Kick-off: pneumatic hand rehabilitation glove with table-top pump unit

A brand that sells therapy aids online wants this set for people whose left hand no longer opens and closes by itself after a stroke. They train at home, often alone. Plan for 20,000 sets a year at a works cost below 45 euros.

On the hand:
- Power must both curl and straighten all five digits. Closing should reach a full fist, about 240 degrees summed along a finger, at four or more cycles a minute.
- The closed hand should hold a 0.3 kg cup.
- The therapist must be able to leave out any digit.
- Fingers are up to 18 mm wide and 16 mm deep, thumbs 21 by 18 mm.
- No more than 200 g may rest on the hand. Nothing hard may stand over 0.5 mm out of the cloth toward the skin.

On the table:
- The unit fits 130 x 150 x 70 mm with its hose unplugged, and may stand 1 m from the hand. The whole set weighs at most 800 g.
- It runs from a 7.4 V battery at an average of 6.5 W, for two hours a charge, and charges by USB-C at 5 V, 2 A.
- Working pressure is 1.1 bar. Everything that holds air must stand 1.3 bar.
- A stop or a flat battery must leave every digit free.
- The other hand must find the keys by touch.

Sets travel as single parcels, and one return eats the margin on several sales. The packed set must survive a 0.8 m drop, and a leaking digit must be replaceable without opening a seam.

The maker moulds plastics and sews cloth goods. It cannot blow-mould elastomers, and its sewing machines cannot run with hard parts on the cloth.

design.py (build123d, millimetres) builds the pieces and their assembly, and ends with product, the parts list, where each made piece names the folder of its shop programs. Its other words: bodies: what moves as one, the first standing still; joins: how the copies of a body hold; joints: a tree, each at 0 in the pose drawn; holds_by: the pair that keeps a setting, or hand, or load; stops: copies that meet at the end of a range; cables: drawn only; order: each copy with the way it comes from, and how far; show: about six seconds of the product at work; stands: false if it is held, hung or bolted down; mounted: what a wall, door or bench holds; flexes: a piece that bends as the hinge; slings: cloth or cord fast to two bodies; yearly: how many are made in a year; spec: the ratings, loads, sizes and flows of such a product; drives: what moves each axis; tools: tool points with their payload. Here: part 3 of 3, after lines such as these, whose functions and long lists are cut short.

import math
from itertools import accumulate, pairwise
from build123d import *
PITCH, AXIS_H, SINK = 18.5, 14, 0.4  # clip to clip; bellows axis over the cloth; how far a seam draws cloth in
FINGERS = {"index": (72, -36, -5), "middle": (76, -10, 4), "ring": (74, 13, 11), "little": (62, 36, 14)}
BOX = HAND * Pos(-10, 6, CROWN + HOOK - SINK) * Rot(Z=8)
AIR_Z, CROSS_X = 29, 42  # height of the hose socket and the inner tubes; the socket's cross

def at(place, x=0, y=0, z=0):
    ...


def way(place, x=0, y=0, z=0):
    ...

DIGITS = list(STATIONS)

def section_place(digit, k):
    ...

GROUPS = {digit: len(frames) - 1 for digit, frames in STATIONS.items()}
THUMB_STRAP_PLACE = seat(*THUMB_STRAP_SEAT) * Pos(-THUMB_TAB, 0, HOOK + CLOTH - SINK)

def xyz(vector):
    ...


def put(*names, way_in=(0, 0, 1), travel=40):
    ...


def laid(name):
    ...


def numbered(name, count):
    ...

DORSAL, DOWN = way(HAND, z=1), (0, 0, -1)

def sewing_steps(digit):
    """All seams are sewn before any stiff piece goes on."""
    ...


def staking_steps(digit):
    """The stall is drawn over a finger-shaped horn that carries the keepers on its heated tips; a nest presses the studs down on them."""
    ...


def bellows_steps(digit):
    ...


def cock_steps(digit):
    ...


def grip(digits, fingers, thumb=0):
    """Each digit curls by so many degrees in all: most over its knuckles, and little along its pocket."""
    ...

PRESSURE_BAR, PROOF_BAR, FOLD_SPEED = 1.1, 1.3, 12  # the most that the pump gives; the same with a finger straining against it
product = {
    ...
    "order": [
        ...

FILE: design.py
        {"group": "glove", "steps": [
            put("Back panel-1"), put(*numbered("Cuff binding", 2), way_in=DORSAL),
            put("Inner flap binding-1", way_in=-DORSAL),
            {"group": "outer flap", "steps": [put("Outer flap-1"), put("Flap hook patch-1", way_in=DORSAL),
                                              put("Outer flap binding-1", way_in=-DORSAL)]},
            put("@outer flap", way_in=-DORSAL),
            *(step for d in DIGITS for step in sewing_steps(d)),
            put(*numbered("Web hook patch", 2), way_in=DORSAL), laid("Web strap-1"), laid("Web strap-2"),
            put("Thumb hook patch-1", way_in=way(THUMB_STRAP_PLACE, z=1)), laid("Thumb strap-1"), laid("Strap pad-1"),
            *(step for d in (*reversed(FINGERS), "thumb") for step in (*staking_steps(d), *bellows_steps(d))),
            {"group": "manifold", "steps": [put("Manifold base-1"), put("Manifold hook patch-1", way_in=-DORSAL)]}, put("@manifold", way_in=DORSAL),
            {"group": "distributor", "steps": [put("Distributor-1"), put("Distributor cap-1", way_in=way(BOX, y=1), travel=10),
                put("Distributor cap-2", way_in=way(BOX, y=-1), travel=10)]}, put("@distributor", way_in=DORSAL),
            *(step for d in DIGITS for step in cock_steps(d)), laid("Main hose-1"),
            put("Manifold cover-1", way_in=DORSAL), put(*numbered("Manifold screw", 2), way_in=-DORSAL, travel=12),
            put("Hose plug-1", way_in=(-1, 0, 0), travel=15)]},
        put("@glove", way_in=(1, 0, 0), travel=30),
    ],
    "show": [
        {"move": grip(DIGITS, 55, 90), "seconds": 2.2},
        {"move": grip(DIGITS, 0), "seconds": 2.2},
        {"move": {"thumb stopcock": 90, "index stopcock": 90}, "seconds": 0.3},
        {"move": grip(("middle", "ring", "little"), 90), "seconds": 2.8},
        {"move": grip(DIGITS, 0), "seconds": 2.8},
        {"move": {"thumb stopcock": 0, "index stopcock": 0}, "seconds": 0.3},
    ],
    "stands": False,  # the glove is worn; the unit stands on the table
    "mounted": ["Back panel-1"],  # it lies on the wearer's hand, which carries it
    "spec": {
        "grams": 675,
        "volts": 7.4, "watts": 6.5, "run_hours": 2,
        "loads": [{"in": name, "bar": PROOF_BAR} for name in ("Middle bellows-1", "Distributor-1", "Air socket-1")],
        "flows": [{"of": "air", "bar": PRESSURE_BAR, "in": [CROSS_X, -13, AIR_Z], "out": xyz(at(section_place(d, GROUPS[d]), PITCH / 2)),
                   "open": {f"{d} stopcock": 0}, "shut": {f"{d} stopcock": 90}, "bore": 2} for d in DIGITS],
    },
}
